**Kick-off: driverless bin carrier**

We are to build a driverless robot that follows a line on the floor and carries picking bins through small warehouses. Dealers sell and install it. Their customers have no IT staff, so it must run without a network.

- **Load:** 20 kg including bins, as one Euro container of 600 x 400 mm or two of 400 x 300 mm.
- **Route:** coloured tape with Data Matrix markers. Lanes are 550 mm wide, slopes reach 2 %, and the floor may leave one wheel 8 mm high or low. On a 700 mm radius curve the vehicle must stay between radii of 400 and 1,300 mm.
- **Pace:** 0.4 m/s as a rule, 0.7 m/s at most. 24 V, 50 W on average, 8 hours on one battery.
- **Stations:** unpowered, driven straight through, 550 mm clear between the legs. Roller tops stand at 850 mm; the lead-ins rise 1 in 20 from 835 mm. The middle track is 100 mm wide, and the outer tracks begin 140 mm from the centre line. No track reaches below 760 mm. A catch holds a delivered bin once it is wholly on the rollers, while the vehicle drives on. A collected bin must come along.
- **Safety:** ISO 3691-4. A stop control within reach on either side. Whatever it runs into must feel no more than 200 N. Staff must be able to push a stopped vehicle out of the lane.
- **Surroundings:** indoors, IP21, 5 to 45 °C.
- **Handling:** under 50 kg with battery, so that two people can lift it. One person changes the battery without tools; a battery weighs under 15 kg.

We plan 200 a year. It is a middle-priced product: cost matters, but a breakdown costs the dealer a journey. We are a small sheet-metal firm. This volume will not pay for moulds or press tools, and two people do the final assembly.

## Design

## What the route and the stations ask

Loaded, the vehicle weighs about 62 kg. I put its mass centre 480 mm high and 140 mm ahead of the drive axle, an estimate to be weighed.

- **Starting on the slope** at 0.5 m/s²: 62 × (0.5 + 0.2) + 12 N rolling = 55 N, or 2.1 N m at each 150 mm wheel.
- **Stopping:** at a friction of 0.65, and with weight shifting to the castors, tyre grip allows about 2.4 m/s². The vehicle would tip over its castors at 9.81 × 274/480 = 5.6 m/s².
- **The catch:** a held bin pulls back about 860 mm above the floor. The empty vehicle, with its mass centre 130 mm ahead of the axle, rears at 42 × 9.81 × 0.13/0.86 = 62 N. Whatever drags the bin must let go below that.

## Main choices

| Question | Chosen | Rejected, and why |
|---|---|---|
| Handover | Two fixed rails, with two folding fingers behind the bin | Lifting deck: it needs a motor, guides and sensors for 15 mm that the lead-ins already give. Powered rollers: they must fit the two 90 mm gaps between the tracks |
| Running gear | Two driven wheels behind the middle, two castors on a rocker | Driven wheels in the middle with fixed castors at both ends: an 8 mm hollow can leave a driven wheel hanging. One steered wheel: it adds a steering drive |
| Battery | Two 12 V, 20 Ah lead blocks | Lithium: about 8 kg lighter, but dearer, and the empty vehicle would rear at about 55 N |
| Structure | Folded sheet, riveted and screwed | Welded tube: it adds jigs and straightening, and still needs covers |

## A tower that fits between the tracks

The base is 500 mm wide, but the top must pass through gaps from 50 to 140 mm off centre. The tower sides therefore lean in by 9.5° to 206 mm over the head. A liner inside each side leaves the middle open. The tightest place is at the load stop's plates, 70 to 120 mm off centre, with 20 mm to the tracks on each side.

The deck stands at 842 mm, between lead-in and roller top. Both rail ends ramp down to 830 mm, so a bin leaving the rollers meets no edge.

Only friction holds a bin forwards. Bare plastic at 0.2 gives 1.8 m/s² on the slope, less than the brakes. A 2 mm EPDM strip at 0.5 gives 4.7 m/s². The rails are ABS, bolted fast at one point and slotted at the other three, because ABS grows more with heat than aluminium.

## Fingers that pull, then give way

Each finger hinges on an 8 mm pin. A pot magnet on a rubber mount, 39 mm above the pin, holds it upright with about 80 N on painted steel. The bin's lower rim pushes about 135 mm above the pin: 80 × 39/135 plus 1 N from the spring is 24 N, or 49 N for the pair. That is below 62 N. The finger folds back up to 90°, a light spring lifts it again and a one-way damper slows its rise.

On the rollers a bin stands 8 mm higher, where the pair lets go at 46 N and the two 30 N/mm mounts act as 4,500 N/m. Collecting a full bin at 0.1 m/s loads the pair with 0.1 × √(20 kg × 4,500 N/m) + 10 N drag = 40 N. The margin is thin, so a floor marker slows the vehicle there.

## Drives, castors and the battery between them

| Per drive wheel | Needed | Available |
|---|---|---|
| Torque | 2.1 N m | 0.16 × 30 × 0.8 = 3.8 N m rated, 7.5 peak |
| Speed | 0.7 m/s | 100 rpm × 0.471 m = 0.785 m/s |
| Radial load | 304 N, if the castors carried nothing | 450 N for the gearbox bearings |

The width is a chain. From the centre line, the battery well's wall ends at 43 mm, the motor's encoder begins at 47, the gearbox face is at 183 and the tyre ends at 227. That leaves 80 mm for the battery, which lies lengthwise.

The castors hang under a steel rocker on a 12 mm pin, so the vehicle stands on three points. The rocker swings 3° each way; 8 mm across its 280 mm needs 1.6°. In a hard stop it carries less than 500 N, which bends the pin to at most 94 MPa: 250 N × 64 mm over 170 mm³.

## Stopping for people

A bought foam safety bumper, 120 mm deep and 484 mm wide, gives 65 mm. From 0.4 m/s I estimate 12 mm to trip, 24 mm of delay and 22 mm of braking, where the foam's push of about 80 N adds 1.3 m/s² to a grip of 2.4: 58 mm, to be tested. From top speed the stop needs nearly 0.2 m, so a range sensor must see the obstacle first.

Two stop loops each run through both stop buttons, the bumper and the range sensor to a force-guided relay. Either relay cuts both motors and drops the spring brakes without software.

## Materials and processes at 200 a year

| Pieces | Material | Process and what it asks |
|---|---|---|
| Tray, rocker, stop plates, lock strike | 1.5 and 2 mm steel DC01 | Laser, fold; powder or zinc |
| Frames, bulkhead and its window cover, wheel guards, tower, liners, well walls, board plates | 1.5 and 2 mm aluminium 5052 | Laser, fold; one 2 mm bend radius |
| Nose, top, rear and side covers | 1.5 mm aluminium 5052 | Laser, fold where needed, powder; room for paint at the edges |
| Drive brackets, stop loop, fingers | 3, 4 and 5 mm structural steel | Laser, fold; larger bend radii |
| Battery case | 1 mm galvanised steel | Laser, fold; no coating |
| Pivot and stop blocks | Acetal | Milled from plate |
| Deck rails | ABS | Routed from 15 mm sheet |
| Pins | Stainless steel 303 | Bright bar, turned |
| Grips, latch, camera hood, hinge leaves | PA12 | Powder printed; no mould |

Bought: gear motors with brakes, wheels, castors, bumper, camera, sensors, lead blocks, connectors, buttons, lock, dampers and magnets.

## Cables

The power board sits on the left, the controller on the right and a motor driver on each side. A 24 mm conduit carries the stop, button and load-sensor cables up the tower; a 16 mm one crosses to the other side. No cable crosses a hinge, and the battery plugs itself in as it slides home.

## Building and servicing

Clinch nuts go into the sheets first. Drives, rocker, nose, tower and battery are built aside. The tray then takes bumper, rocker, bulkhead, camera, well, boards, drives and frames, and after them the covers and tower.

Nine screws free a side panel. Behind it, a 230 × 170 mm window reaches the boards and the drive wheel comes off through an arch. For the battery, turn the latch and key, pull off the rear cover and undo two thumb screws.

## Check against the brief

- **Load, 20 kg:** met with the load's centre within 90 mm of the centre line, as the rails end 101 mm out and lean, slope and curve take up to 9 mm; even with all 196 N on one rail, its four bolts carry about 49 N each. Missed further out, where the bin tips off the rails. So the bin needs an insert that keeps heavy goods nearer the middle; its width is to be worked out, from how far bins stray sideways at the stations. Two 400 x 300 mm bins fit the deck, but a catch that holds the first may leave the second behind; this must be worked out with the stations.
- **Lane and station legs, 550 mm:** the vehicle fits, as 506 mm over the screw heads leaves 22 mm a side; whether the steering keeps to that is to be tested.
- **Tape, markers, no network:** met; one floor camera reads both, and nothing needs a radio.
- **Curve:** to be tested. With the tape centred under the camera, 298 mm ahead of the axle, the inner side cuts in to 383 mm. The steering therefore holds the tape 20 mm off the camera's middle; the sweep is then about 403 to 1,106 mm.
- **Slope, floor, speed:** met by calculation, but 0.7 m/s is barred for now; see 200 N on contact.
- **8 hours:** 480 Wh/50 W = 9.6 h nominal; at 5 °C to be tested, but lead then gives some 80 %, or 7.7 h, a miss. Worn to 80 %, the battery misses in any hall. May each shift have a second one? The 50 W is to be measured: sensors, logic and brakes take up to 34 W and rolling 5 W, before the drives' losses.
- **Stations:** on a level floor the load stop's plates clear the tracks by 20 mm a side, but a drive wheel 8 mm high leans them 15 mm sideways, which leaves 5 mm for the steering. So the passage is to be tested, as is the 40 against 46 N; if the steering strays further, the plates must be narrower. A full bin held while still on the deck would not slide off: friction of 98 N plus the fingers exceeds the 100 N or so that rears the loaded vehicle. It would pitch about 5° on to its tail. So the controller holds each wheel to 2.3 N m at stations. On the level, 2 × 2.3/0.075 less 8 N of rolling leaves 53 N, above the 46 N that folds the fingers and below the 62 N that rears the empty vehicle; both margins are to be tested.
- **200 N on contact:** at 0.4 m/s to be tested; the foam gives 160 N at 65 mm. Missed at top speed for objects lower than the sensor's windows, 83 mm up, and for whatever hangs in above the bumper and out of the sensor's view, as nose and tower have no padding. Until sensors see both, the controller holds 0.4 m/s; nose and tower need pressure-sensitive pads in both stop loops, with 65 mm of travel like the bumper's, and the lamps and corner sensors must move clear of them. The bumper also leaves 11 mm bare on each side, and must span the full width.
- **Stop controls:** met, one each side, 684 mm up and about 110 mm in. **ISO 3691-4:** not shown; the risk assessment and the performance levels of stop loops, brakes and speed limit come before the tests.
- **Pushing clear:** with a charged battery the brakes open, through a brake-release button that works once the vehicle is switched off; the push needed against the gears is to be measured. Missed with a flat one: the brakes need a sprung hand release, reached from outside.
- **IP21, 5 to 45 °C:** to be tested; the castor wells and the drive wheels' arches are open below, and a 12.5 mm ball must not reach the boards from there. So a sheet guard, held by the gearbox's screws, closes off each drive wheel but for gaps of up to 8 mm. The bulkhead's window has a screwed cover, and its cable slots are 12 mm wide.
- **Mass:** met, 42 kg against 50. **Battery:** met, about 13.4 kg against 15, and no tools.
- **200 a year:** no moulds or press tools; whether two people can assemble about one each working day is to be timed.
- **Cost:** not costed; to be done before release.

## Next

The model below lacks the insert, the pads, the full-width bumper and the hand release; all four points hold up its release.

1. Size insert and pads; widen the bumper; move the lamps and corner sensors.
2. Try both limits with a held bin.
3. Find brakes with a hand release.
4. Settle the second battery.

design.py (build123d, millimetres) builds the pieces and their assembly, and ends with product, the parts list, where each made piece names the folder of its shop programs. Part 1 of 4:

FILE: design.py
"""Driverless bin carrier: a two-wheel differential base, a sheet-metal tower with two deck rails, and a load stop."""

import math
from functools import cache
from typing import NamedTuple

from build123d import *

# The nose points to -x, the vehicle's left side is -y, and x = 0 is the middle of the tower.

# Sheet
THIN, THICK, BRACKET_T, BAR_T, FINGER_T = 1.5, 2, 3, 4, 5
BEND_R = 2
CORNER_R = 2
RIVET_D, RIVET_HOLE = 4, 4.2
CLEAR = {3: 3.4, 4: 4.5, 5: 5.5, 6: 6.6, 8: 9}
CLINCH_HOLE = {3: 4.2, 4: 5.4, 5: 6.4}
PITCH = {3: 0.5, 4: 0.7, 5: 0.8, 6: 1, 8: 1.25}
WASHER = {4: (4.3, 9, 0.8), 5: (5.3, 10, 1)}  # ISO 7089: bore, diameter, thickness
BUTTON_D, LAMP_D, SONIC_D, PANEL_PLAY = 22, 19, 12, 0.3

# Swivel castor, as sold
CASTOR_D = 75  # wheel diameter
CASTOR_W = 25  # tread width
CASTOR_H = 100  # total height, floor to plate top
CASTOR_PL = 77  # plate length
CASTOR_PW = 67  # plate width
CASTOR_PT = 2.5  # plate thickness
CASTOR_HX = 61.5  # bolt holes apart, along the plate's length
CASTOR_HY = 51.5  # bolt holes apart, along its width
CASTOR_HOLE = 8.2  # bolt hole
CASTOR_OFF = 30  # axle behind the swivel axis
CASTOR_HUB = 32  # hub length, between the fork's legs
CASTOR_AXLE = 8  # axle bolt
CASTOR_T = 2.5  # fork sheet thickness
CASTOR_RACE = 50  # diameter of the swivel bearing
CASTOR_RH = 9  # height of the swivel bearing

# Parallel key DIN 6885 A
KEY_B = 4  # width
KEY_H = 4  # height
KEY_L = 20  # length over the round ends
KEY_CHAMFER = 0.2  # chamfer of the long edges

# Base
NOSE_X, TAIL_X, HALF_WIDTH = -445, 310, 250
SKIRT_Z, TOP_Z = 15, 250
KNEE_Z, BROW_Z, KNEE_ANGLE, SLOPE_ANGLE = 135, 175, 25, 30
TAIL_CHAMFER = 57
FRAME_Y = HALF_WIDTH - THIN
COVER_Y, NOSE_PLAY = FRAME_Y - 1, 0.6  # room for the bends' scatter and two coats of powder
FLOOR_Z = SKIRT_Z + THIN
DECK_Z = TOP_Z + THIN
RIM_FRONT_X, RIM_INNER_Y = -296, 188
TOP_COVER_X, TOP_COVER_Y = (-242, 234), 218
PANEL_SCREWS = [(-308, 230), (-392, 181), (-430, 114), (-430, 56), (276, 210), (298, 146), (298, 29)]
CHEEK_SCREWS = [(-408, 98), (-335, 98)]
NOSE_LOW_Z = 64
NOSE_TOP_SCREWS = [(-252, y) for y in (-172, 0, 172)]
NOSE_SCREWS = [(y, 98) for y in (-214, -147, 147, 214)]
LAMP_UP, LAMP_PITCH = 75, 76
SONIC_Y, SONIC_Z = 228, 156
RANGER_W, RANGER_H, RANGER_Z, RANGER_PROUD = 132, 80, 115, 10
RANGER_SCREWS = [(y, z) for y in (-40, 40) for z in (86, 144)]
RANGER_L, RANGER_LEAD_Z, GLAND_D = 45, 140, 12
LOCK_Z, LOCK_GRIP, LOCK_CAM, LOCK_FLATS, LOCK_SQUARE = 52, 16, 65, 16, 6
PUSHER_Z, PUSHER_D, PUSHER_L, PUSHER_THREAD = 29, 16, 65, 14
FOOT_D, FOOT_H = 12, 3  # self-adhesive rubber feet
LATCH_X, LATCH_L, LATCH_W, LATCH_H, KEEPER_R = 215, 62, 20, 15, 25
LATCH_POST_D, LATCH_POST_L, LATCH_FLOOR, WAVE_H, LATCH_WASHER_T, TONGUE_PLAY, KEEPER_GROOVE = 7.1, 6, 4, 0.7, 1, 0.8, 6
KEEPER_D, DETENT_R, DETENT_HOLE = 4, 16, 3
PLUNGER_D, PLUNGER_L, PLUNGER_COLLAR, PLUNGER_BALL, PLUNGER_STROKE = 5, 6, 5.6, 4, 1  # smooth ball plunger with a collar, as sold
TIE_RIVETS = [(-215, 26), (-201, 26)]

# Chassis
WALL_X, WALL_Y = -398.5, 240
BULKHEAD_X = -231
TRAY_TAIL_X, TRAY_Y = 305, 248
FLANGE = 24
FRAME_RIVETS = [(x, 236) for x in (-370, -260, -110, 20, 235, 272)]
BULKHEAD_RIVETS = [(-215, y) for y in (-200, -85, 0, 85, 200)]
WELL_FRONT_X, WELL_FOOT_X, WELL_ARCH_Z, WELL_PLAY = -157, -125, 56, 1
WELL_LIP_X, WELL_LIP_L = (-120, 225), 14
FLARE_X, FLARE_Z, FLARE_L, FLARE_ANGLE = 250, (24, 174), 32, 20
STRIKE_X, STRIKE_Y, STRIKE_TOP_Z, STRIKE_FOOT_X, STRIKE_SCREWS = (254, 303), 57, 106, 288, [(262, 72), (280, 72)]
WELL_RIVETS = [(x, 55) for x in (-112, -25, 62, 150, 232)]
GLIDE_W, GLIDE_T, GLIDE_Y, GLIDE_WRAP = 25, 0.5, 24, 15
VENT_L, VENT_W, VENTS = 64, 6, [(x, 180) for x in range(-194, -100, 12)]
PLATE_Y, PLATE_TAIL_X, PLATE_TOP_Z = 132, 25, 215
PLATE_RIVET_Y, PLATE_RIVET_X, PLATE_RIVET_Z = 118, (-180, -85, 10), (60, 195)
SERVICE_X, SERVICE_Y, SERVICE_Z = 280, (-190, -90), 75
SERVICE_RIVETS = [(266, -175), (266, -105)]
MAIN_SWITCH_Y, PORT_Y = -162, -115
TIE_WEB_RIVETS = [(18, 233), (34, 233)]

# Battery
BATTERY_L, BATTERY_W, BATTERY_H, CASE_T = 370, 80, 225, 1  # 78 inside takes the widest blocks of this size
BATTERY_X, BATTERY_Z = -129, FLOOR_Z + GLIDE_T
BATTERY_END_X = BATTERY_X + BATTERY_L
WELL_Y, WELL_TOP_Z = BATTERY_W / 2 + WELL_PLAY, BATTERY_Z + BATTERY_H + WELL_PLAY
BLOCK_L, BLOCK_W, BLOCK_H = 181, 76, 167
PLUG_Z, PLUG_W, PLUG_H, PLUG_FLANGE_T, PLUG_STUD_Y, CONTACT_Y = 208, 36, 18, 3, 27, 8
PLUG_FLOAT, BUSH_D, BUSH_L, BUSH_RIM_D, BUSH_RIM_T = 1.5, 6, 3.3, 12, 1  # the plug floats further than the battery can move in its well
LID_SCREWS = [(y, 232) for y in (-20, 20)]
TERMINAL_X, TERMINAL_Y, TERMINAL_H, FUSE_H = 55, 23, 4, 18
PAD_L, PAD_W, PAD_H = 40, 28, 58
GRIP_L, GRIP_W, GRIP_H, GRIP_FLOOR, GRIP_SCREW_X, GRIP_FOOT_W = 130, 18, 14, 6, 55, 72
DIVIDER_T, DIVIDER_W, DIVIDER_H = BATTERY_L - 2 * CASE_T - 2 * BLOCK_L, 70, 160
PULL_Z, PULL_W, PULL_L, PULL_H, PULL_BAR = 199, 104, 46, 14, 9  # wider than the well, so that the battery goes in one way round only
PULL_PLATE_W, PULL_PLATE_H, PULL_PLATE_T, PULL_FLOOR = 64, 50, 8, 4
HOLD_Y, HOLD_Z, HOLD_EYE, HOLD_FLANGE_Z = 62, 222, 10, (200, 238)  # two thumb screws clamp the pull's wings to the well's flanges
THUMB_L, THUMB_D, THUMB_H, THUMB_DISC, THUMB_COLLAR, THUMB_TURNS = 16, 20, 11.5, 4, 10, 10  # DIN 464 M5
PULL_STUDS = [(y, PULL_Z + dz) for y in (-22, 22) for dz in (-17, 17)]
BATTERY_STOP_X, BATTERY_STOP_Z = BATTERY_X - FOOT_H, (58, 228)
BATTERY_STOP_PADS = [(y, z) for y in (-22, 22) for z in (75, 170)]
STOP_RIVETS = [(-146, z) for z in (72, 130, 185)]

# Track camera
CAMERA_X, CAMERA_Z, CAMERA_W, CAMERA_H, CAMERA_SCREW_PITCH, CAMERA_THREAD = -168, 100, 44, 60, 35, 7
CAMERA_SCREWS = [(i * CAMERA_SCREW_PITCH / 2, j * CAMERA_SCREW_PITCH / 2) for i in (-1, 1) for j in (-1, 1)]
VIEW_L, VIEW_W = 68, 102  # the opening in the tray, which leaves the camera its field of 80 x 120 on the floor
SHROUD_WALL, SHROUD_ROOF, SHROUD_EAR, SHROUD_EYE, SHROUD_SCREW_Y = 1.5, 3, 5, 36, 62

# Drive
AXLE_X, WHEEL_D, WHEEL_W, RIM_D = 130, 150, 36, 124
AXLE_Z = WHEEL_D / 2
DRIVE_Y, DRIVE_L = 183, 190
DRIVE_BOLTS = [(dx, 164) for dx in (-80, -45, 45, 80)]
RATIO = 30
GEARBOX_D, GEARBOX_L, GEARBOX_PCD, GEARBOX_PILOT = 52, 48, 40, 32
MOTOR_D, MOTOR_L, BRAKE_D, BRAKE_L, ENCODER_D, ENCODER_L = 56, 54, 48, 22, 36, 12
GEARBOX_HOLE = 5.3  # ISO 273 fine
SHAFT_D, SHAFT_L, SHAFT_SHOULDER_D, SHAFT_THREAD, KEY_AT, KEY_SEAT, KEYWAY_DEPTH = 12, 35, 15, 10, 17, 2.5, 1.8
HUB_D, HUB_FROM, HUB_TO, HUB_WEB, RIM_T = 28, 4, SHAFT_L + 1, 8, 5
WHEEL_FROM = 8
WHEEL_AT, WHEEL_TO = WHEEL_FROM + WHEEL_W / 2, WHEEL_FROM + WHEEL_W
END_WASHER = (4.3, 20, 2)
GUARD_Z, GUARD_Y = (22, 240), FRAME_Y - THICK - 4

# Castor rocker
CASTOR_X, CASTOR_Y, CASTOR_WELL_L, CASTOR_WELL_W = -314, 140, 140, 154  # the rocker swings the wheels 6 sideways
ROCKER_W, ROCKER_HALF, ROCKER_TOP_Z, ROCKER_SWING = 84, 185, 137, 3
PIN_D, PIN_BORE, PIN_Z, STOP_PIN_Y, PIN_THREAD = 12, 12.2, 120, 80, 16  # the pins are bright bar as drawn
PIN_L = BULKHEAD_X - WALL_X - THIN
PIVOT_L, PIVOT_W, PIVOT_H, PIVOT_SCREW_Y = 76, 50, 30, 17
SPACER_D, SPACER_WALL = 16, 1.5
SPACER_L = (PIN_L - PIVOT_L) / 2 - 0.5

# Bumper
BUMPER_PROUD, BUMPER_H, BUMPER_L, BUMPER_Z, SKIN_T = 75, 40, 484, 42, 1
BUMPER_X, BUMPER_BACK_T, BUMPER_STUD = WALL_X - THIN, 4, 12  # its foam runs on under the nose, back to the tray's front wall
BUMPER_DEPTH, BUMPER_TRAVEL = BUMPER_PROUD + BUMPER_X - NOSE_X, BUMPER_PROUD - RANGER_PROUD
CARRIER_L, CARRIER_PLAY = 38, 0.5
BUMPER_STUD_Y, BUMPER_LEAD_Y = (-180, 0, 180), -55

# Tower
LEAN, RAKE = 9.5, 3
HEAD_Y, CREASE_Z, HEAD_TOP_Z, HEAD_X = 103, 775, 830, 285
FOOT_Z, FOOT_X, FOOT_Y = DECK_Z + THICK, 232, 212
FOOT_SCREWS = [(x, 201) for x in (-200, -100, 0, 100, 200)]
SIDE_X = dict(z=438, angle=27, web=32, low=335, high=548, margin=35)
END_X = dict(z=460, angle=44, web=28, low=337, high=548, margin=33)
WINDOW_R = 7
BRACE_Z, HORN_Z = (308, 580), 768
BRACE_RIVET_Z, BRACE_RIVET_IN = (317, 396, 475, 554), 14
HORN_SLOT = (-98, 612)
RAIL_W, RAIL_Z, RAIL_RAMP = 15, (810, 842), 35
DECK_STRIP_T = 2  # the rubber strip's share of the rail's height
RAIL_BOLTS = [(x, 819) for x in (-270, -90, 90, 270)]
RAIL_FIXED, RAIL_SLOT = RAIL_BOLTS[1], 11  # the rail grows with heat, so the other bolts pass through slots
RAIL_Y = HEAD_Y - THICK - RAIL_W / 2
LINER_Y, SHELF_Z = HEAD_Y - THICK - RAIL_W - THIN, 582
LINER_SCREWS = [(x, 566) for x in (-228, -76, 76, 228)]
LINER_WINDOW = dict(x=122, half=92, low=665, high=803)
LINER_HOLES = {5: [(150, 606), (142, 640)], 3: [(156, 627), (128, 654)]}  # by diameter
STOP_BUTTON = (-204, 684)  # the right side has one too, and blanking plugs for the push buttons
PUSH_BUTTONS = [(204, 684), (204, 636)]
SENSOR_HOLES_X, SENSOR_HOLES_Z = (117, 154), (643, 732)
CONDUIT_D, CONDUIT_HOLE, CONDUIT_FOOT, CONDUIT_HEAD = 24, 30, (-208, 163), (-218, 110)
CONDUIT_TIE_Z, CONDUIT_TIE = 430, (24.6, 36.4, 12)  # inner width, reach and corner radius
CROSSING_D, CROSSING_Z, CROSSING_R = 16, 540, 30
CROSSING_X = -168
SENSOR_AIM, SENSOR_SHELF_Z, SENSOR_OUT, SENSOR_ENDS, SENSOR_SHELF_W = 15, 700, 16, (-30, 20), 28  # the load sensor leans inward on its bracket

# Load stop. It is drawn upright, and leans with the tower's rear about its upper screws.
FINGER_Y, FINGER_W, FINGER_TOP_Z, FINGER_CRANK, FINGER_BENDS = 95, 20, 922, 33, (803, 866)
LOOP_X, LOOP_Z, LOOP_BEND_Z, LOOP_ANGLE = 278, (620, 772), 660, 20
STOP_PLATE_W, STOP_PLATE_Z, STOP_SCREW_Z = 50, (704, 772), (734, 746)
STOP_BLOCK_T, STOP_BLOCK_H = 18, 44
STOP_PLATE_X, STOP_FACE_X = LOOP_X - THICK, LOOP_X + BAR_T
BUFFER_D, BUFFER_H, BUFFER_STUD, BUFFER_THREAD, BUFFER_Z = 15, 15, 13, 5, 761
MAGNET_D, MAGNET_H, MAGNET_SINK = 20, 6, 0.3
FINGER_X = STOP_FACE_X + MAGNET_H + BUFFER_H
HINGE_X, HINGE_Z, HINGE_EAR_R, HINGE_PLAY = 293, 722, 8, 0.5
FINGER_HEEL_Z = HINGE_Z - (HINGE_X - STOP_FACE_X)  # the heel meets the loop when the finger lies flat
EAR_Y = STOP_PLATE_W / 2 - THICK
LEAF_X, LEAF_BAR_W, LEAF_BAR_Z, LEAF_SCREW_Z = 297, 28, (732, 744), 737
BARREL_D, BARREL_L, SPIGOT_D = 19, 17, 11.4
DAMPER_D, DAMPER_L, DAMPER_ROTOR_D, DAMPER_ARM, DAMPER_EYE, DAMPER_FLANGE_T = 19, 14, 11, 16, 5, 2
FINGER_PIN_D, FINGER_PIN_L, FINGER_PIN_PLAY, FLAT_DEPTH, FLAT_L = 8, 58, 0.3, 1, 37
CLIP_D, CLIP_GROOVE, CLIP_T = 11, 5, 0.7  # DIN 6799 5
CLIPS_AT = ((FINGER_PIN_L - STOP_PLATE_W) / 2 - HINGE_PLAY - CLIP_T, (FINGER_PIN_L + STOP_PLATE_W) / 2 + HINGE_PLAY)
# The finger's torsion spring only lifts the finger: 3.6 N mm a degree, 0.16 N m upright, 0.49 N m folded flat
SPRING_WIRE, SPRING_R, SPRING_TURNS, SPRING_PITCH, SPRING_PRELOAD, SPRING_LEG_ANGLE = 1.6, 7, 7.25, 1.7, 45, 25

# Cable ties (inner width, reach) and edge trim
SHORT_TIE, LONG_TIE, TRIM_L = (7, 16.5), (18, 33.5), 60
STOP_CABLE_X, STOP_TIE_Z, LINER_RUN_Z = (-234, -163), 652, 603
CABLE_WAY_Z, BULKHEAD_WAY_Z, BULKHEAD_SLOT_W = (36, 74), (95, 222), 12
BULKHEAD_SLOTS, BULKHEAD_TRIM_Z = [(-182, 1), (162, -1), (192, -1), (212, 1)], 140  # each slot's middle, and the side to which its cables turn
WINDOW_COVER, WINDOW_SCREWS = ((-112, 112), (145, 221)), [(-102, 183), (102, 183)]

# Euro container, 600 x 400
BIN_L, BIN_W, BIN_H, BIN_X = 600, 400, 170, -25

# Boards
BOARD_W, BOARD_H, BOARD_T, BOARD_R, BOARD_X, BOARD_Z, STANDOFF_L = 100, 90, 1.6, 3, (-155, -40), 130, 8
BOARD_HOLES = [(u, v) for u in (-45, 45) for v in (-40, 40)]
POWER_PLUGS = dict(right_drive=(-6, 36), left_drive=(13, 36), battery=(32, 36), logic=(-23.5, -38), tower=(0.5, -38), bumper=(16, -38), buttons=(30, -38), ranger=(-44, 8))
DRIVER_PLUGS = dict(power=(-24, 36), phases=(18, 36), bus=(-30, -38), encoder=(-12, -38), brake=(4, -38), halls=(22, -38))
CONTROL_PLUGS = dict(left_bus=(32, 38), logic=(8, 38), service=(-16, 38), load=(-29, 38), camera=(13, -38), right_bus=(-28, -38), lamps=(44, 24), right_sonic=(44, -7), left_sonic=(44, -20))


def tan(degrees):
    return math.tan(math.radians(degrees))


def cos(degrees):
    return math.cos(math.radians(degrees))


def sin(degrees):
    return math.sin(math.radians(degrees))


BROW_X = NOSE_X + (BROW_Z - KNEE_Z) * tan(KNEE_ANGLE)
X, Y, Z = Vector(1, 0, 0), Vector(0, 1, 0), Vector(0, 0, 1)
UP = (Align.CENTER, Align.CENTER, Align.MIN)
SIDES = (-1, 1)


def slope_x(z):
    """The nose's slope at that height."""
    return BROW_X + (z - BROW_Z) / tan(SLOPE_ANGLE)


def side_y(z):
    """Half the tower's width at that height."""
    return HEAD_Y + (CREASE_Z - z) * tan(LEAN)


def end_x(z):
    """Half the tower's length at that height."""
    return FOOT_X + (z - FOOT_Z) * tan(RAKE)


def on_side(x, z, side=-1):
    """A point on the outer face of a tower side."""
    return Vector(x, side * side_y(z), z)


def on_end(y, z, end=1, under=0):
    """A point on the outer face of the tower's end flanges, or on a face so far under them."""
    return Vector(end * end_x(z), y, z) - end_normal(end) * under


def side_normal(side):
    return Vector(0, side * cos(LEAN), sin(LEAN))


def end_normal(end):
    return Vector(end * cos(RAKE), 0, -sin(RAKE))


STOP_FRAME = Pos(end_x(STOP_SCREW_Z[1]), 0, STOP_SCREW_Z[1]) * Rot(0, RAKE, 0) * Pos(STOP_BLOCK_T - STOP_PLATE_X, 0, -STOP_SCREW_Z[1])


def on_stop(x, y, z):
    """A point of the load stop, in the vehicle."""
    return (STOP_FRAME * Pos(x, y, z)).position


def base_outline(inset=0.0):
    """The base seen from the side, as (x, z); nose and tail may be set in."""
    brow = (BROW_X + inset * (cos(KNEE_ANGLE) + sin(KNEE_ANGLE) * tan((90 - SLOPE_ANGLE - KNEE_ANGLE) / -2)),
            BROW_Z - inset * (sin(KNEE_ANGLE) + cos(KNEE_ANGLE) * tan((90 - SLOPE_ANGLE - KNEE_ANGLE) / 2)))
    return [(NOSE_X + inset, SKIRT_Z), (TAIL_X - inset, SKIRT_Z), (TAIL_X - inset, TOP_Z - TAIL_CHAMFER - inset * tan(22.5)),
            (TAIL_X - TAIL_CHAMFER - inset / cos(45), TOP_Z), (slope_x(TOP_Z) + inset / sin(SLOPE_ANGLE), TOP_Z), brow, (NOSE_X + inset, KNEE_Z - inset * tan(KNEE_ANGLE / 2))]


# Sheet-metal features. Outlines run to the mould lines; the metal lies behind the face that is sketched on.

class Leg(NamedTuple):
    """A flat part of a sheet: its face, and the setback and width of the bend that it grows from."""
    plane: Plane
    back: float = 0
    width: float = 0


def face_at(origin, x_dir, normal):
    return Leg(Plane(origin, x_dir, normal))


def local(leg, point):
    """A point of the vehicle (a Vector) or of the face (a pair), in the face's coordinates."""
    p = leg.plane.to_local_coords(point) if isinstance(point, Vector) else Vector(*point)
    return Vector(p.X, p.Y)


def polygon(points):
    face = Face(Wire.make_polygon(points))
    return face if face.normal_at().Z > 0 else -face


def beyond(point, outward, far=2000):
    along = Z.cross(outward) * far
    return polygon([point - along, point + along, point + along + outward * far, point - along + outward * far])


def wall(leg, outline, t, *folds, corner=CORNER_R, radius=BEND_R):
    """Extrudes a leg, and revolves a bend at each fold (from, to, angle; positive away from the face). Returns the legs that grow from the bends."""
    face = polygon([local(leg, p) for p in outline])
    middle, roots, legs, bends = face.center(), [(Vector(0, leg.back), -Y)] if leg.back else [], [], []
    for start, stop, angle in folds:
        a, b = local(leg, start), local(leg, stop)
        if (b - a).cross(Z).dot(a - middle) < 0:
            a, b = b, a
        along = (b - a).normalized()
        outward = along.cross(Z)
        back = (radius + t * (angle > 0)) * tan(abs(angle) / 2)
        p, q = a - outward * back, b - outward * back
        roots.append((p, outward))
        centre = p + Z * (-radius - t if angle > 0 else radius)
        bends.append((Face(Wire.make_polygon([p, q, q - Z * t, p - Z * t])), Axis(centre, along * math.copysign(1, angle)), abs(angle)))
        turned = Plane((a + b) / 2, -along, Z.rotate(Axis((0, 0, 0), along), angle))
        legs.append(Leg(Plane(leg.plane.location * turned.location), back, (b - a).length))
    for root in roots:
        face = face.cut(beyond(*root)).face()
    free = [v for v in face.vertices() if all(abs((Vector(v) - p).dot(way)) > 0.01 for p, way in roots)]
    if corner and free:
        face = face.fillet_2d(corner, free)
    extrude(leg.plane * face, amount=t, dir=-leg.plane.z_dir)
    for section, axis, angle in bends:
        revolve(leg.plane * section, axis.located(leg.plane.location), angle)
    return legs


def lip(leg, length, t, *folds, **how):
    """A plain flange, as wide as its bend."""
    half = leg.width / 2
    return wall(leg, [(-half, 0), (half, 0), (half, length), (-half, length)], t, *folds, **how)


def pierce(leg, spots, shape, t):
    """Cuts a round hole of that diameter, or that sketch, through a leg at each spot."""
    face = Face(Wire.make_circle(shape / 2)) if isinstance(shape, (int, float)) else shape
    extrude([leg.plane * Pos(local(leg, s)) * f for s in spots for f in face.faces()], amount=t, dir=-leg.plane.z_dir, mode=Mode.SUBTRACT)


def window(leg, corners, r, t):
    """Cuts a window with rounded corners through a leg."""
    face = polygon([local(leg, p) for p in corners])
    pierce(leg, [(0, 0)], face.fillet_2d(r, face.vertices()), t)


def cross_windows(leg, corners, centre, sizes, t):
    """Cuts the four windows that leave a diagonal cross in a frame."""
    frame = polygon([local(leg, p) for p in corners])
    webs = [Pos(local(leg, centre)) * Rot(0, 0, way * sizes["angle"]) * Face.make_rect(1000, sizes["web"]) for way in SIDES]
    for face in frame.cut(*webs).faces():
        three = ShapeList(face.vertices())
        short = [e for e in face.edges() if e.length < 4 * WINDOW_R]
        pierce(leg, [(0, 0)], face.fillet_2d(WINDOW_R if not short else min(e.length for e in short) / 3, three), t)


def slot(length, width, angle=0):
    face = Face.make_rect(length, width)
    return Rot(0, 0, angle) * face.fillet_2d(min(length, width) / 2 - 0.5, face.vertices())


def rectangle(place, across, up):
    """The corners of a rectangle; place turns two coordinates into a point."""
    return [place(across[0], up[0]), place(across[1], up[0]), place(across[1], up[1]), place(across[0], up[1])]


def at_x(x):
    return lambda y, z: Vector(x, y, z)


def at_y(y):
    return lambda x, z: Vector(x, y, z)


def at_z(z):
    return lambda x, y: Vector(x, y, z)


def each(place, pairs):
    return [place(*p) for p in pairs]


def both(pairs):
    """The pairs (x, y) on the left and on the right side."""
    return [(x, side * y) for side in SIDES for x, y in pairs]


def ring(pcd, count=4, start=45):
    return [(pcd / 2 * cos(start + k * 360 / count), pcd / 2 * sin(start + k * 360 / count)) for k in range(count)]


def turned(points):
    """Revolves a section of (diameter, z) about the z axis."""
    revolve(Face(Wire.make_polygon([(d / 2, 0, z) for d, z in points])), Axis.Z)


def chamfered_bar(d, length):
    return [(0, 0), (d - 1, 0), (d, 0.5), (d, length - 0.5), (d - 1, length), (0, length)]


def tap_drill(d, depth):
    """Diameter and depth, to the tip, of the hole under a blind thread."""
    return d - PITCH[d], depth + 5 * PITCH[d] + 0.2 * d


def tapped_hole(d, depth):
    """A blind thread that runs down from each location, with the drill's run-out under it."""
    core, deep = tap_drill(d, depth)
    tool = Solid.revolve(Face(Wire.make_polygon([(0, 0, 0), (d / 2, 0, 0), (d / 2, 0, -depth), (core / 2, 0, -depth), (core / 2, 0, core / 2 / tan(70) - deep), (0, 0, -deep)])), 360, Axis.Z)
    add(tool, mode=Mode.SUBTRACT)


def mirrored(part):
    with BuildPart() as other:
        add(mirror(part, Plane.XZ, mode=Mode.PRIVATE))
    return other.part


# Chassis

def make_chassis_tray():
    with BuildPart() as tray:
        floor, spot = face_at((0, 0, SKIRT_Z), X, -Z), at_z(SKIRT_Z)
        edge = [(WALL_X, TRAY_Y), (AXLE_X - 60, TRAY_Y), (AXLE_X - 60, DRIVE_Y + BRACKET_T + 1), (AXLE_X + 60, DRIVE_Y + BRACKET_T + 1), (AXLE_X + 60, TRAY_Y), (TRAY_TAIL_X, TRAY_Y)]
        front, = wall(floor, each(spot, edge + [(x, -y) for x, y in reversed(edge)]), THIN, (spot(WALL_X, -WALL_Y), spot(WALL_X, WALL_Y), 90), corner=4)
        half = [(WALL_Y, SKIRT_Z), (WALL_Y, 112), (STOP_PIN_Y + 30, 112), (STOP_PIN_Y - 10, RANGER_Z + RANGER_H / 2)]
        wall(front, each(at_x(WALL_X), half + [(-y, z) for y, z in reversed(half)]), THIN, corner=8)
        pierce(floor, each(spot, both([(CASTOR_X, CASTOR_Y)])), slot(CASTOR_WELL_W, CASTOR_WELL_L, 90), THIN)
        window(floor, rectangle(spot, (CAMERA_X - VIEW_L / 2, CAMERA_X + VIEW_L / 2), (-VIEW_W / 2, VIEW_W / 2)), 3, THIN)
        rivets = both(FRAME_RIVETS + WELL_RIVETS + [(x, PLATE_RIVET_Y) for x in PLATE_RIVET_X]) + BULKHEAD_RIVETS + SERVICE_RIVETS
        pierce(floor, each(spot, rivets), RIVET_HOLE, THIN)
        pierce(floor, each(spot, both([(AXLE_X + dx, y) for dx, y in DRIVE_BOLTS])), CLEAR[6], THIN)
        pierce(floor, each(spot, both([(CAMERA_X, SHROUD_SCREW_Y)])), CLEAR[4], THIN)
        pierce(front, each(at_x(WALL_X), RANGER_SCREWS + NOSE_SCREWS), CLEAR[4], THIN)
        pierce(floor, each(spot, both(VENTS)), slot(VENT_L, VENT_W, 90), THIN)  # air for the boards, and the beeper's way out
        pierce(floor, each(spot, STRIKE_SCREWS), CLEAR[5], THIN)  # oversize, to set the rear cover's closure
        pierce(front, [Vector(WALL_X, y, BUMPER_Z) for y in BUMPER_STUD_Y], CLEAR[5], THIN)
        pierce(front, [Vector(WALL_X, 0, RANGER_LEAD_Z)], GLAND_D + PANEL_PLAY, THIN)
        bay_holes(front, THIN)
    return tray.part


def bay_holes(leg, t):
    """What the two walls of the castor bay share: holes for the bumper's cable and the rocker's pins."""
    pierce(leg, [Vector(0, BUMPER_LEAD_Y, BUMPER_Z)], GLAND_D + PANEL_PLAY, t)
    pierce(leg, [Vector(0, y, PIN_Z) for y in (-STOP_PIN_Y, 0, STOP_PIN_Y)], CLEAR[6], t)


def make_bulkhead():
    x = BULKHEAD_X + THICK
    with BuildPart() as bulkhead:
        web, spot = face_at((x, 0, 0), Y, X), at_x(x)
        low, rim = FLOOR_Z + THICK, RIM_INNER_Y - 0.5
        top, foot = wall(web, rectangle(spot, (-243, 243), (low, TOP_Z)), THICK, (spot(-rim, TOP_Z), spot(rim, TOP_Z), 90), (spot(-222, low), spot(222, low), -90))
        lip(top, x - RIM_FRONT_X, THICK, corner=1)
        lip(foot, FLANGE, THICK)
        pierce(top, each(at_z(TOP_Z), NOSE_TOP_SCREWS), CLEAR[5], THICK)
        pierce(foot, each(at_z(low), BULKHEAD_RIVETS), RIVET_HOLE, THICK)
        pierce(web, each(spot, TIE_WEB_RIVETS + [(side * PLATE_RIVET_Y, z) for side in SIDES for z in PLATE_RIVET_Z]), RIVET_HOLE, THICK)
        bay_holes(web, THICK)
        window(web, rectangle(spot, (-95, 95), (150, 216)), 12, THICK)  # reach to the camera's and the plug's nuts
        pierce(web, each(spot, WINDOW_SCREWS), CLINCH_HOLE[4], THICK)
        ways = slot(BULKHEAD_WAY_Z[1] - BULKHEAD_WAY_Z[0], BULKHEAD_SLOT_W, 90)  # cable ways, too narrow for a ball of 12.5
        pierce(web, [spot(y, sum(BULKHEAD_WAY_Z) / 2) for y, _ in BULKHEAD_SLOTS], ways, THICK)
    return bulkhead.part


def make_window_cover():  # it closes the bulkhead's window towards the castor wells
    with BuildPart() as cover:
        web, spot = face_at((BULKHEAD_X, 0, 0), Y, X), at_x(BULKHEAD_X)
        wall(web, rectangle(spot, *WINDOW_COVER), THIN, corner=5)
        pierce(web, each(spot, WINDOW_SCREWS), CLEAR[4], THIN)
    return cover.part


@cache
def make_right_frame():
    with BuildPart() as frame:
        web, spot = face_at((0, FRAME_Y, 0), X, Y), at_y(FRAME_Y)
        clear, seated = base_outline(THIN + NOSE_PLAY), base_outline(THIN + 0.1)  # the rear cover closes on the frame's edge
        nose, tail, upper = clear[0], seated[1], seated[2:4] + clear[4:]
        arch = [(AXLE_X - 84, FLOOR_Z), (AXLE_X - 84, 115), (AXLE_X - 38, 160), (AXLE_X + 38, 160), (AXLE_X + 84, 115), (AXLE_X + 84, FLOOR_Z)]
        rim, *feet = wall(web, each(spot, [(nose[0], FLOOR_Z), *arch, (tail[0], FLOOR_Z), *upper]), THICK, (spot(RIM_FRONT_X, TOP_Z), spot(TAIL_X - TAIL_CHAMFER - 2, TOP_Z), 90),
                          (spot(-390, FLOOR_Z), spot(AXLE_X - 90, FLOOR_Z), 90), (spot(AXLE_X + 90, FLOOR_Z), spot(285, FLOOR_Z), 90), corner=4)
        lip(rim, FRAME_Y - RIM_INNER_Y, THICK, corner=1)
        for foot in feet:
            lip(foot, FLANGE, THICK)
        pierce(feet[0], each(at_z(FLOOR_Z), FRAME_RIVETS), RIVET_HOLE, THICK)
        pierce(rim, each(at_z(TOP_Z), FOOT_SCREWS), CLINCH_HOLE[5], THICK)
        pierce(web, each(spot, PANEL_SCREWS), CLINCH_HOLE[5], THICK)
        pierce(web, each(spot, CHEEK_SCREWS), CLINCH_HOLE[4], THICK)
        window(web, rectangle(spot, (-210, 20), (50, 220)), 15, THICK)  # reach to the boards
        window(web, rectangle(spot, (230, 286), (30, 126)), 4, THICK)  # reach to the lock's strike
        window(web, each(spot, [(-320, 50), (-245, 50), (-245, 205), (-305, 205), (-400, 150), (-400, 113), (-320, 113)]), 12, THICK)
    return frame.part


def make_left_frame():
    return mirrored(make_right_frame())


@cache
def make_right_well_wall():  # it arches over the camera's shroud; its flare leads the battery in, its lip keeps it down and its flange holds it home
    front, rear, (low, high) = WELL_FRONT_X, BATTERY_END_X - BEND_R - THICK, FLARE_Z
    outline = [(WELL_FOOT_X, FLOOR_Z), (FLARE_X, FLOOR_Z), (FLARE_X, high), (rear, high), (rear, WELL_TOP_Z), (front, WELL_TOP_Z), (front, WELL_ARCH_Z), (WELL_FOOT_X, WELL_ARCH_Z)]
    with BuildPart() as well:
        web, spot = face_at((0, WELL_Y, 0), X, -Y), at_y(WELL_Y)
        foot, flare, top = wall(web, each(spot, outline), THICK, (spot(WELL_FOOT_X, FLOOR_Z), spot(FLARE_X - 6, FLOOR_Z), 90), (spot(FLARE_X, low), spot(FLARE_X, high), FLARE_ANGLE),
                                (*[spot(x, WELL_TOP_Z) for x in WELL_LIP_X], -90), corner=6)
        flange, = wall(web, rectangle(spot, (WELL_LIP_X[1], BATTERY_END_X), HOLD_FLANGE_Z), THICK, (*[spot(BATTERY_END_X, z) for z in HOLD_FLANGE_Z], 90))
        lip(foot, FLANGE, THICK)
        lip(flare, FLARE_L, THICK, corner=8)
        lip(top, WELL_LIP_L, THICK, corner=8)
        lip(flange, HOLD_Y + HOLD_EYE - WELL_Y, THICK, corner=6)
        pierce(flange, [Vector(0, HOLD_Y, HOLD_Z)], CLINCH_HOLE[5], THICK)
        pierce(foot, each(at_z(FLOOR_Z), WELL_RIVETS), RIVET_HOLE, THICK)
        pierce(web, each(spot, STOP_RIVETS), RIVET_HOLE, THICK)
        for across in ((-105, 55), (80, 205)):
            window(web, rectangle(spot, across, (45, 195)), 15, THICK)
    return well.part


def make_left_well_wall():
    return mirrored(make_right_well_wall())


def make_lock_strike():
    with BuildPart() as strike:
        leg, spot = face_at((0, STRIKE_Y, 0), X, -Y), at_y(STRIKE_Y)
        foot, = wall(leg, rectangle(spot, STRIKE_X, (FLOOR_Z, STRIKE_TOP_Z)), THICK, (spot(STRIKE_X[0], FLOOR_Z), spot(STRIKE_FOOT_X, FLOOR_Z), 90), corner=4)
        lip(foot, FLANGE, THICK)
        window(leg, rectangle(spot, (TAIL_X - LOCK_GRIP - 9, TAIL_X - LOCK_GRIP + 0.3), (LOCK_Z - 12, LOCK_Z + 44)), 1, THICK)
        pierce(foot, each(at_z(FLOOR_Z), STRIKE_SCREWS), CLINCH_HOLE[4], THICK)
    return strike.part


def make_battery_stop():  # it carries the battery's plug and four rubber pads
    low, high = BATTERY_STOP_Z
    with BuildPart() as stop:
        web, spot = face_at((BATTERY_STOP_X, 0, 0), Y, X), at_x(BATTERY_STOP_X)
        for cheek in wall(web, rectangle(spot, (-WELL_Y, WELL_Y), (low, high)), THICK, *[(spot(side * WELL_Y, low), spot(side * WELL_Y, high), 90) for side in SIDES]):
            lip(cheek, FLANGE, THICK)
            pierce(cheek, each(at_y(0), STOP_RIVETS), RIVET_HOLE, THICK)
        window(web, rectangle(spot, (-PLUG_W / 2, PLUG_W / 2), (PLUG_Z - PLUG_H / 2, PLUG_Z + PLUG_H / 2)), 1, THICK)
        pierce(web, [spot(side * PLUG_STUD_Y, PLUG_Z) for side in SIDES], 4, THICK)
    return stop.part


def make_tie_angle():
    x, y = BULKHEAD_X + THICK, TIE_RIVETS[0][1]
    with BuildPart() as angle:
        top, spot = face_at((0, 0, TOP_Z), X, Z), at_z(TOP_Z)
        web, = wall(top, rectangle(spot, (x, x + 38), (y - 18, y + 18)), THICK, (spot(x, y - 18), spot(x, y + 18), 90))
        lip(web, 27, THICK)
        pierce(top, each(spot, TIE_RIVETS), RIVET_HOLE, THICK)
        pierce(web, each(at_x(x), TIE_WEB_RIVETS), RIVET_HOLE, THICK)
    return angle.part


def board_holes():
    return [(x + u, BOARD_Z + v) for x in BOARD_X for u, v in BOARD_HOLES]


@cache
def make_right_electronics_plate():
    x = BULKHEAD_X + THICK
    with BuildPart() as plate:
        web, spot = face_at((0, PLATE_Y, 0), X, Y), at_y(PLATE_Y)
        foot, front = wall(web, rectangle(spot, (x, PLATE_TAIL_X), (FLOOR_Z, PLATE_TOP_Z)), THICK,
                           (spot(-200, FLOOR_Z), spot(PLATE_TAIL_X, FLOOR_Z), 90), (spot(x, 40), spot(x, PLATE_TOP_Z), 90), corner=8)
        lip(foot, FLANGE, THICK)
        lip(front, FLANGE, THICK)
        pierce(foot, [Vector(u, PLATE_RIVET_Y, 0) for u in PLATE_RIVET_X], RIVET_HOLE, THICK)
        pierce(front, [Vector(0, PLATE_RIVET_Y, z) for z in PLATE_RIVET_Z], RIVET_HOLE, THICK)
        pierce(web, each(spot, board_holes()), CLINCH_HOLE[3], THICK)
        for middle in BOARD_X:  # cable ways
            window(web, rectangle(spot, (middle - 42, middle + 42), CABLE_WAY_Z), 10, THICK)
    return plate.part


def make_left_electronics_plate():
    return mirrored(make_right_electronics_plate())


def make_service_panel():
    with BuildPart() as panel:
        web, spot = face_at((SERVICE_X, 0, 0), Y, X), at_x(SERVICE_X)
        foot, = wall(web, rectangle(spot, SERVICE_Y, (FLOOR_Z, SERVICE_Z + 28)), THICK, (spot(SERVICE_Y[0], FLOOR_Z), spot(SERVICE_Y[1], FLOOR_Z), 90), corner=8)
        lip(foot, FLANGE, THICK)
        pierce(foot, each(at_z(FLOOR_Z), SERVICE_RIVETS), RIVET_HOLE, THICK)
        pierce(web, [spot(MAIN_SWITCH_Y, SERVICE_Z)], BUTTON_D + PANEL_PLAY, THICK)
        pierce(web, [spot(PORT_Y, SERVICE_Z)], SONIC_D + PANEL_PLAY, THICK)
    return panel.part


# Covers

def make_side_panel():
    with BuildPart() as panel:
        with BuildSketch() as outline:
            Polygon(*base_outline(), align=None)
            fillet(outline.vertices(), BEND_R + THIN)
            with Locations(*PANEL_SCREWS):
                Circle(CLEAR[5] / 2, mode=Mode.SUBTRACT)
            with Locations(*CHEEK_SCREWS):
                Circle(CLEAR[4] / 2, mode=Mode.SUBTRACT)
        extrude(amount=THIN)
    return panel.part


SLOPE_NORMAL, KNEE_NORMAL = Vector(-sin(SLOPE_ANGLE), 0, cos(SLOPE_ANGLE)), Vector(-cos(KNEE_ANGLE), 0, sin(KNEE_ANGLE))
LAMP_SPOTS = [Vector(BROW_X + LAMP_UP * cos(SLOPE_ANGLE), (1.5 - k) * LAMP_PITCH, BROW_Z + LAMP_UP * sin(SLOPE_ANGLE)) for k in range(4)]


def on_knee(y, z):
    return Vector(NOSE_X + (z - KNEE_Z) * tan(KNEE_ANGLE), y, z)


def make_nose_cover():
    w, gap, top = COVER_Y, RANGER_W / 2 + 1, TOP_Z - THICK
    sill, lintel = RANGER_Z - RANGER_H / 2 - 1, RANGER_Z + RANGER_H / 2 + 1.5
    with BuildPart() as nose:
        front, spot = face_at((NOSE_X, 0, 0), Y, -X), at_x(NOSE_X)
        outline = [(-w, NOSE_LOW_Z), (w, NOSE_LOW_Z), (w, KNEE_Z), (gap, KNEE_Z), (gap, sill), (-gap, sill), (-gap, KNEE_Z), (-w, KNEE_Z)]
        knee, _ = wall(front, each(spot, outline), THIN, *[(spot(side * gap, KNEE_Z), spot(side * w, KNEE_Z), KNEE_ANGLE) for side in SIDES])
        outline = [(-w, KNEE_Z), (-gap, KNEE_Z), (-gap, lintel), (gap, lintel), (gap, KNEE_Z), (w, KNEE_Z), (w, BROW_Z), (-w, BROW_Z)]
        slope, = wall(knee, each(on_knee, outline), THIN, (on_knee(-w, BROW_Z), on_knee(w, BROW_Z), 90 - SLOPE_ANGLE - KNEE_ANGLE))
        length = (top - BROW_Z) / sin(SLOPE_ANGLE)
        tongue, = lip(slope, length, THIN, ((-243, length), (243, length), SLOPE_ANGLE))
        lip(tongue, TOP_COVER_X[0] - slope_x(top), THIN)
        pierce(front, each(spot, NOSE_SCREWS), CLEAR[4], THIN)
        pierce(knee, [on_knee(side * SONIC_Y, SONIC_Z) for side in SIDES], SONIC_D + PANEL_PLAY, THIN)
        pierce(slope, LAMP_SPOTS, LAMP_D + PANEL_PLAY, THIN)
        pierce(tongue, each(at_z(top), NOSE_TOP_SCREWS), CLINCH_HOLE[5], THIN)
    return nose.part


def make_top_cover():
    with BuildPart() as cover:
        with BuildSketch(Plane.XY.offset(TOP_Z)):
            with Locations((sum(TOP_COVER_X) / 2, 0)):
                RectangleRounded(TOP_COVER_X[1] - TOP_COVER_X[0], 2 * TOP_COVER_Y, CORNER_R)
            for spots, d in ((both(FOOT_SCREWS), CLEAR[5]), (TIE_RIVETS, RIVET_HOLE), ([(LATCH_X, 0)], LATCH_POST_D), ([(LATCH_X - DETENT_R, 0)], DETENT_HOLE),
                             ([CONDUIT_FOOT], CONDUIT_HOLE)):
                with Locations(*spots):
                    Circle(d / 2, mode=Mode.SUBTRACT)
        extrude(amount=THIN)
    return cover.part


def lock_hole(play=0.0):
    return Face(Wire.make_circle((LAMP_D + play) / 2)).intersect(Face.make_rect(2 * LAMP_D, LOCK_FLATS + play))[0]


def make_rear_cover():
    w, shoulder, tongue_y = COVER_Y, TOP_Z - TAIL_CHAMFER, RIM_INNER_Y - 1
    with BuildPart() as cover:
        back, spot = face_at((TAIL_X, 0, 0), Y, X), at_x(TAIL_X)
        chamfer_leg, *feet = wall(back, rectangle(spot, (-w, w), (FLOOR_Z, shoulder)), THIN, (spot(-w, shoulder), spot(w, shoulder), 45),
                                  *[(spot(side * BATTERY_W / 2, FLOOR_Z), spot(side * 220, FLOOR_Z), 90) for side in SIDES])
        length = (TAIL_CHAMFER - TONGUE_PLAY) / cos(45)
        tongue, = lip(chamfer_leg, length, THIN, ((-tongue_y, length), (tongue_y, length), 45))
        lip(tongue, TAIL_X - TAIL_CHAMFER - TOP_COVER_X[1] + 10, THIN, corner=6)
        for foot in feet:
            lip(foot, 18, THIN, corner=6)
        pierce(back, [spot(0, LOCK_Z)], lock_hole(PANEL_PLAY), THIN)
        pierce(back, [spot(0, PUSHER_Z)], CLEAR[5], THIN)
        pierce(tongue, [Vector(LATCH_X + KEEPER_R, 0, TOP_Z)], KEEPER_D, THIN)
    return cover.part


def make_latch_knob():
    with BuildPart() as knob:
        with BuildSketch():
            RectangleRounded(LATCH_L, LATCH_W, 5)
        extrude(amount=LATCH_H)
        chamfer(knob.edges().group_by(Axis.Z)[-1], 1.5)
        with BuildSketch():  # the groove that takes the keeper ends where the latch is shut
            Circle(KEEPER_R + KEEPER_GROOVE / 2)
            Circle(KEEPER_R - KEEPER_GROOVE / 2, mode=Mode.SUBTRACT)
            with Locations((0, KEEPER_D / 2)):
                Rectangle(LATCH_L, LATCH_W, align=(Align.MIN, Align.MAX), mode=Mode.INTERSECT)
        extrude(amount=6, mode=Mode.SUBTRACT)
        with Locations(Location((-DETENT_R, 0, 0), (180, 0, 0))):  # the detent's seat
            CounterBoreHole(PLUNGER_D / 2 + 0.1, PLUNGER_COLLAR / 2 + 0.2, 1, PLUNGER_L + 0.5)
        with Locations((0, 0, LATCH_H)):
            CounterBoreHole(LATCH_POST_D / 2 + 0.2, 6.5, LATCH_H - LATCH_FLOOR)
    return knob.part


def make_battery_pusher():
    with BuildPart() as pusher:
        turned(chamfered_bar(PUSHER_D, PUSHER_L))
        with Locations(Location((0, 0, 0), (180, 0, 0))):
            tapped_hole(5, PUSHER_THREAD)
    return pusher.part


# Battery

def make_battery_carrier():
    ends, half = (BATTERY_X, BATTERY_X + BATTERY_L), BATTERY_W / 2
    with BuildPart() as carrier:
        floor, spot = face_at((0, 0, BATTERY_Z), X, -Z), at_z(BATTERY_Z)
        front, rear, *cheeks = wall(floor, rectangle(spot, ends, (-half, half)), CASE_T, *[(spot(x, 4.5 - half), spot(x, half - 4.5), 90) for x in ends],
                                    *[(spot(ends[0] + 5, side * half), spot(ends[1] - 5, side * half), 90) for side in SIDES])
        for cheek in cheeks:
            lip(cheek, 28, CASE_T, corner=5)
        for end in (front, rear):
            lip(end, BATTERY_H, CASE_T, corner=5)
            pierce(end, each(at_x(0), LID_SCREWS), CLEAR[4], CASE_T)
        window(front, rectangle(at_x(0), (-PLUG_W / 2, PLUG_W / 2), (PLUG_Z - PLUG_H / 2, PLUG_Z + PLUG_H / 2)), 1, CASE_T)
        pierce(front, [Vector(0, side * PLUG_STUD_Y, PLUG_Z) for side in SIDES], 4, CASE_T)
        pierce(rear, each(at_x(0), PULL_STUDS), 4, CASE_T)
    return carrier.part


def make_battery_lid():
    ends, half, top = (BATTERY_X + CASE_T, BATTERY_X + BATTERY_L - CASE_T), BATTERY_W / 2, BATTERY_Z + BATTERY_H
    with BuildPart() as lid:
        roof, spot = face_at((0, 0, top), X, Z), at_z(top)
        front, rear, *cheeks = wall(roof, rectangle(spot, ends, (-half, half)), CASE_T, *[(spot(x, 4.5 - half), spot(x, half - 4.5), 90) for x in ends],
                                    *[(spot(ends[0] + 5, side * half), spot(ends[1] - 5, side * half), 90) for side in SIDES])
        for cheek in cheeks:
            lip(cheek, 66, CASE_T, corner=5)
        for tab in (front, rear):
            lip(tab, 18, CASE_T)
            pierce(tab, each(at_x(0), LID_SCREWS), CLINCH_HOLE[4], CASE_T)
        pierce(roof, [spot(sum(ends) / 2, side * 20) for side in SIDES], slot(90, 22), CASE_T)  # for the fingers, each side of the grip
        pierce(roof, [spot(sum(ends) / 2 + end * GRIP_SCREW_X, 0) for end in SIDES], CLEAR[5], CASE_T)
    return lid.part


def make_battery_grip():
    with BuildPart() as grip:
        Box(GRIP_L, GRIP_W, GRIP_H, align=UP)
        fillet(grip.edges().filter_by(Axis.X).group_by(Axis.Z)[-1], 6)
        with BuildSketch():  # cross feet carry the thin lid close to its cheeks
            with Locations(*[(end * GRIP_SCREW_X, 0) for end in SIDES]):
                RectangleRounded(GRIP_L - 2 * GRIP_SCREW_X, GRIP_FOOT_W, 4)
        extrude(amount=GRIP_FLOOR + 1)
        with Locations(*[(end * GRIP_SCREW_X, 0, GRIP_H) for end in SIDES]):
            CounterBoreHole(CLEAR[5] / 2, 6.5, GRIP_H - GRIP_FLOOR)
    return grip.part


def make_battery_pull():  # its plate lies on z = 0
    half, eye = PULL_PLATE_H / 2, HOLD_Z - PULL_Z
    wing = [(PULL_PLATE_W / 2, -half), (HOLD_Y + HOLD_EYE, eye - HOLD_EYE), (HOLD_Y + HOLD_EYE, eye + HOLD_EYE), (HOLD_Y - HOLD_EYE, eye + HOLD_EYE), (PULL_PLATE_W / 2, half)]
    with BuildPart() as pull:
        with BuildSketch(Plane.XZ):
            with Locations((0, PULL_L / 2)):
                RectangleRounded(PULL_W, PULL_L, PULL_BAR + 3)
                RectangleRounded(PULL_W - 2 * PULL_BAR, PULL_L - 2 * PULL_BAR, 6, mode=Mode.SUBTRACT)
        extrude(amount=PULL_H / 2, both=True)
        fillet(pull.edges().filter_by(Plane.XZ), 3)
        with BuildSketch() as plate:
            Polygon(*wing, *[(-y, z) for y, z in reversed(wing)], align=None)
            fillet(plate.vertices(), 6)
            with Locations((-HOLD_Y, eye), (HOLD_Y, eye)):  # oversize, for the battery's play in its well
                Circle(CLEAR[6] / 2, mode=Mode.SUBTRACT)
        extrude(amount=PULL_PLATE_T)
        with Locations(*[(y, z - PULL_Z, PULL_PLATE_T) for y, z in PULL_STUDS]):
            CounterBoreHole(CLEAR[4] / 2, 6.5, PULL_PLATE_T - PULL_FLOOR)
    return pull.part


def make_battery_pad():
    with BuildPart() as pad:
        Box(PAD_L, PAD_W, PAD_H, align=UP)
    return pad.part


def make_battery_divider():
    with BuildPart() as divider:
        Box(DIVIDER_H, DIVIDER_W, DIVIDER_T, align=UP)
    return divider.part


# Track camera

def make_camera_shroud():  # an open hood that carries the sealed camera
    height = CAMERA_Z - FLOOR_Z
    with BuildPart() as shroud:
        with BuildSketch():
            SlotCenterToCenter(2 * SHROUD_SCREW_Y, 16, rotation=90)
            with Locations(*both([(0, SHROUD_SCREW_Y)])):
                Circle(CLEAR[4] / 2, mode=Mode.SUBTRACT)
        extrude(amount=SHROUD_EAR)
        for grown, top, mode in ((SHROUD_WALL, height, Mode.ADD), (0, height - SHROUD_ROOF, Mode.SUBTRACT)):
            with BuildSketch():
                RectangleRounded(VIEW_L + 2 * grown, VIEW_W + 2 * grown, 3 + grown)
            with BuildSketch(Plane.XY.offset(top)):
                RectangleRounded(CAMERA_W + 2 * grown, CAMERA_W + 2 * grown, 3 + grown)
            loft(mode=mode)
        with BuildSketch(Plane.XY.offset(height)):
            Circle(SHROUD_EYE / 2)
            with Locations(*CAMERA_SCREWS):
                Circle(CLEAR[3] / 2)
        extrude(amount=-SHROUD_ROOF, mode=Mode.SUBTRACT)
    return shroud.part


# Drive. Its z axis is the axle, pointing outward, with z = 0 on the gearbox's face.

def drive_nuts():
    """The bracket's top holes, which suit the tower's screws on either side."""
    return [(way * (x - AXLE_X), y) for x, y in FOOT_SCREWS[-2:] for way in SIDES]

def make_drive_bracket():
    y, half, top = DRIVE_Y + BRACKET_T, DRIVE_L / 2, TOP_Z - THICK - BRACKET_T
    how = dict(radius=BRACKET_T, corner=5)
    with BuildPart() as bracket:
        web, spot = face_at((0, y, 0), X, Y), at_y(y)
        head, foot = wall(web, rectangle(spot, (-half, half), (FLOOR_Z, top)), BRACKET_T, (spot(-half, top), spot(half, top), -90), (spot(-half, FLOOR_Z), spot(half, FLOOR_Z), 90), **how)
        lip(head, FOOT_Y - y, BRACKET_T, **how)
        lip(foot, 36, BRACKET_T, **how)
        pierce(head, each(at_z(top), drive_nuts()), CLINCH_HOLE[5], BRACKET_T)
        pierce(foot, each(at_z(FLOOR_Z), DRIVE_BOLTS), CLEAR[6], BRACKET_T)
        pierce(web, [spot(0, AXLE_Z)], GEARBOX_PILOT + 0.2, BRACKET_T)
        pierce(web, [spot(u, AXLE_Z + v) for u, v in ring(GEARBOX_PCD)], GEARBOX_HOLE, BRACKET_T)
        window(web, each(spot, [(0, 128), (70, 222), (-70, 222)]), 10, BRACKET_T)
        for way in SIDES:
            window(web, each(spot, [(way * 78, 200), (way * 78, 42), (way * 56, 42), (way * 56, 100), (way * 26, 130)]), 8, BRACKET_T)
    return bracket.part


def make_wheel_guard():  # it closes the bracket's windows, and the ways past the bracket from the wheel's arch to the boards
    y, half, (low, high) = DRIVE_Y + BRACKET_T + THIN, DRIVE_L / 2 - 2, GUARD_Z
    with BuildPart() as guard:
        web, spot = face_at((0, y, 0), X, Y), at_y(y)
        for cheek in wall(web, rectangle(spot, (-half, half), (low, high)), THIN, *[(spot(side * half, low), spot(side * half, high), -90) for side in SIDES]):
            lip(cheek, GUARD_Y - y, THIN, corner=5)
        pierce(web, [spot(0, AXLE_Z)], GEARBOX_PILOT + 0.2, THIN)
        pierce(web, [spot(u, AXLE_Z + v) for u, v in ring(GEARBOX_PCD)], GEARBOX_HOLE, THIN)
    return guard.part


# Castor rocker

def castor_bolts():
    return [(CASTOR_X + i * CASTOR_HY / 2, side * CASTOR_Y + j * CASTOR_HX / 2) for side in SIDES for i in SIDES for j in SIDES]


def make_rocker():
    edges = (CASTOR_X - ROCKER_W / 2, CASTOR_X + ROCKER_W / 2)
    with BuildPart() as rocker:
        web, spot = face_at((0, 0, CASTOR_H), X, -Z), at_z(CASTOR_H)
        for x, cheek in zip(edges, wall(web, rectangle(spot, edges, (-ROCKER_HALF, ROCKER_HALF)), THICK, *[(spot(x, -ROCKER_HALF), spot(x, ROCKER_HALF), 90) for x in edges])):
            half = [(ROCKER_HALF, CASTOR_H), (ROCKER_HALF, CASTOR_H + 16), (STOP_PIN_Y + 20, ROCKER_TOP_Z)]
            wall(cheek, each(at_x(x), half + [(-y, z) for y, z in reversed(half)]), THICK, corner=5)
            pierce(cheek, [Vector(x, 0, PIN_Z)], SPACER_D + 2, THICK)
            pierce(cheek, [Vector(x, side * STOP_PIN_Y, PIN_Z) for side in SIDES], round(PIN_D + 2 * STOP_PIN_Y * sin(ROCKER_SWING), 1), THICK)
        pierce(web, each(spot, castor_bolts()), CLEAR[8], THICK)
        pierce(web, each(spot, both([(CASTOR_X, PIVOT_SCREW_Y)])), CLEAR[5], THICK)
    return rocker.part


PIVOT_AT = PIN_Z - CASTOR_H - THICK


def make_pivot_block():
    with BuildPart() as block:
        Box(PIVOT_L, PIVOT_W, PIVOT_H, align=UP)
        with Locations(Location((0, 0, PIVOT_AT), (0, 90, 0))):
            Hole(PIN_BORE / 2)
        with Locations(*both([(0, PIVOT_SCREW_Y)])):
            Hole(CLEAR[5] / 2)
    return block.part


def make_rocker_pin():
    with BuildPart() as pin:
        turned(chamfered_bar(PIN_D, PIN_L))
        with Locations(Location((0, 0, 0), (180, 0, 0)), (0, 0, PIN_L)):
            tapped_hole(6, PIN_THREAD)
    return pin.part


def make_rocker_spacer():
    with BuildPart() as spacer:
        with BuildSketch():
            Circle(SPACER_D / 2)
            Circle(SPACER_D / 2 - SPACER_WALL, mode=Mode.SUBTRACT)
        extrude(amount=SPACER_L)
    return spacer.part


# Bumper

def make_bumper_carrier():  # a channel that is open to the front and guides the foam
    edges = [BUMPER_Z + way * (BUMPER_H / 2 + CARRIER_PLAY + THIN) for way in SIDES]
    with BuildPart() as carrier:
        web, spot = face_at((WALL_X, 0, 0), Y, X), at_x(WALL_X)
        for leg in wall(web, rectangle(spot, (-WALL_Y, WALL_Y), edges), THIN, *[(spot(-WALL_Y, z), spot(WALL_Y, z), 90) for z in edges]):
            lip(leg, CARRIER_L, THIN)
        pierce(web, [spot(y, BUMPER_Z) for y in BUMPER_STUD_Y], CLEAR[5], THIN)
        pierce(web, [spot(BUMPER_LEAD_Y, BUMPER_Z)], GLAND_D + PANEL_PLAY, THIN)
    return carrier.part


# Tower

def brace_rivets(side):
    return [(side * (side_y(z) - BRACE_RIVET_IN), z) for z in BRACE_RIVET_Z]


def stop_screws(side):
    return [(side * FINGER_Y, z) for z in STOP_SCREW_Z]


def stop_holes(leg, sides, d):
    pierce(leg, [on_stop(LOOP_X, y, z) for side in sides for y, z in stop_screws(side)], d, THICK)
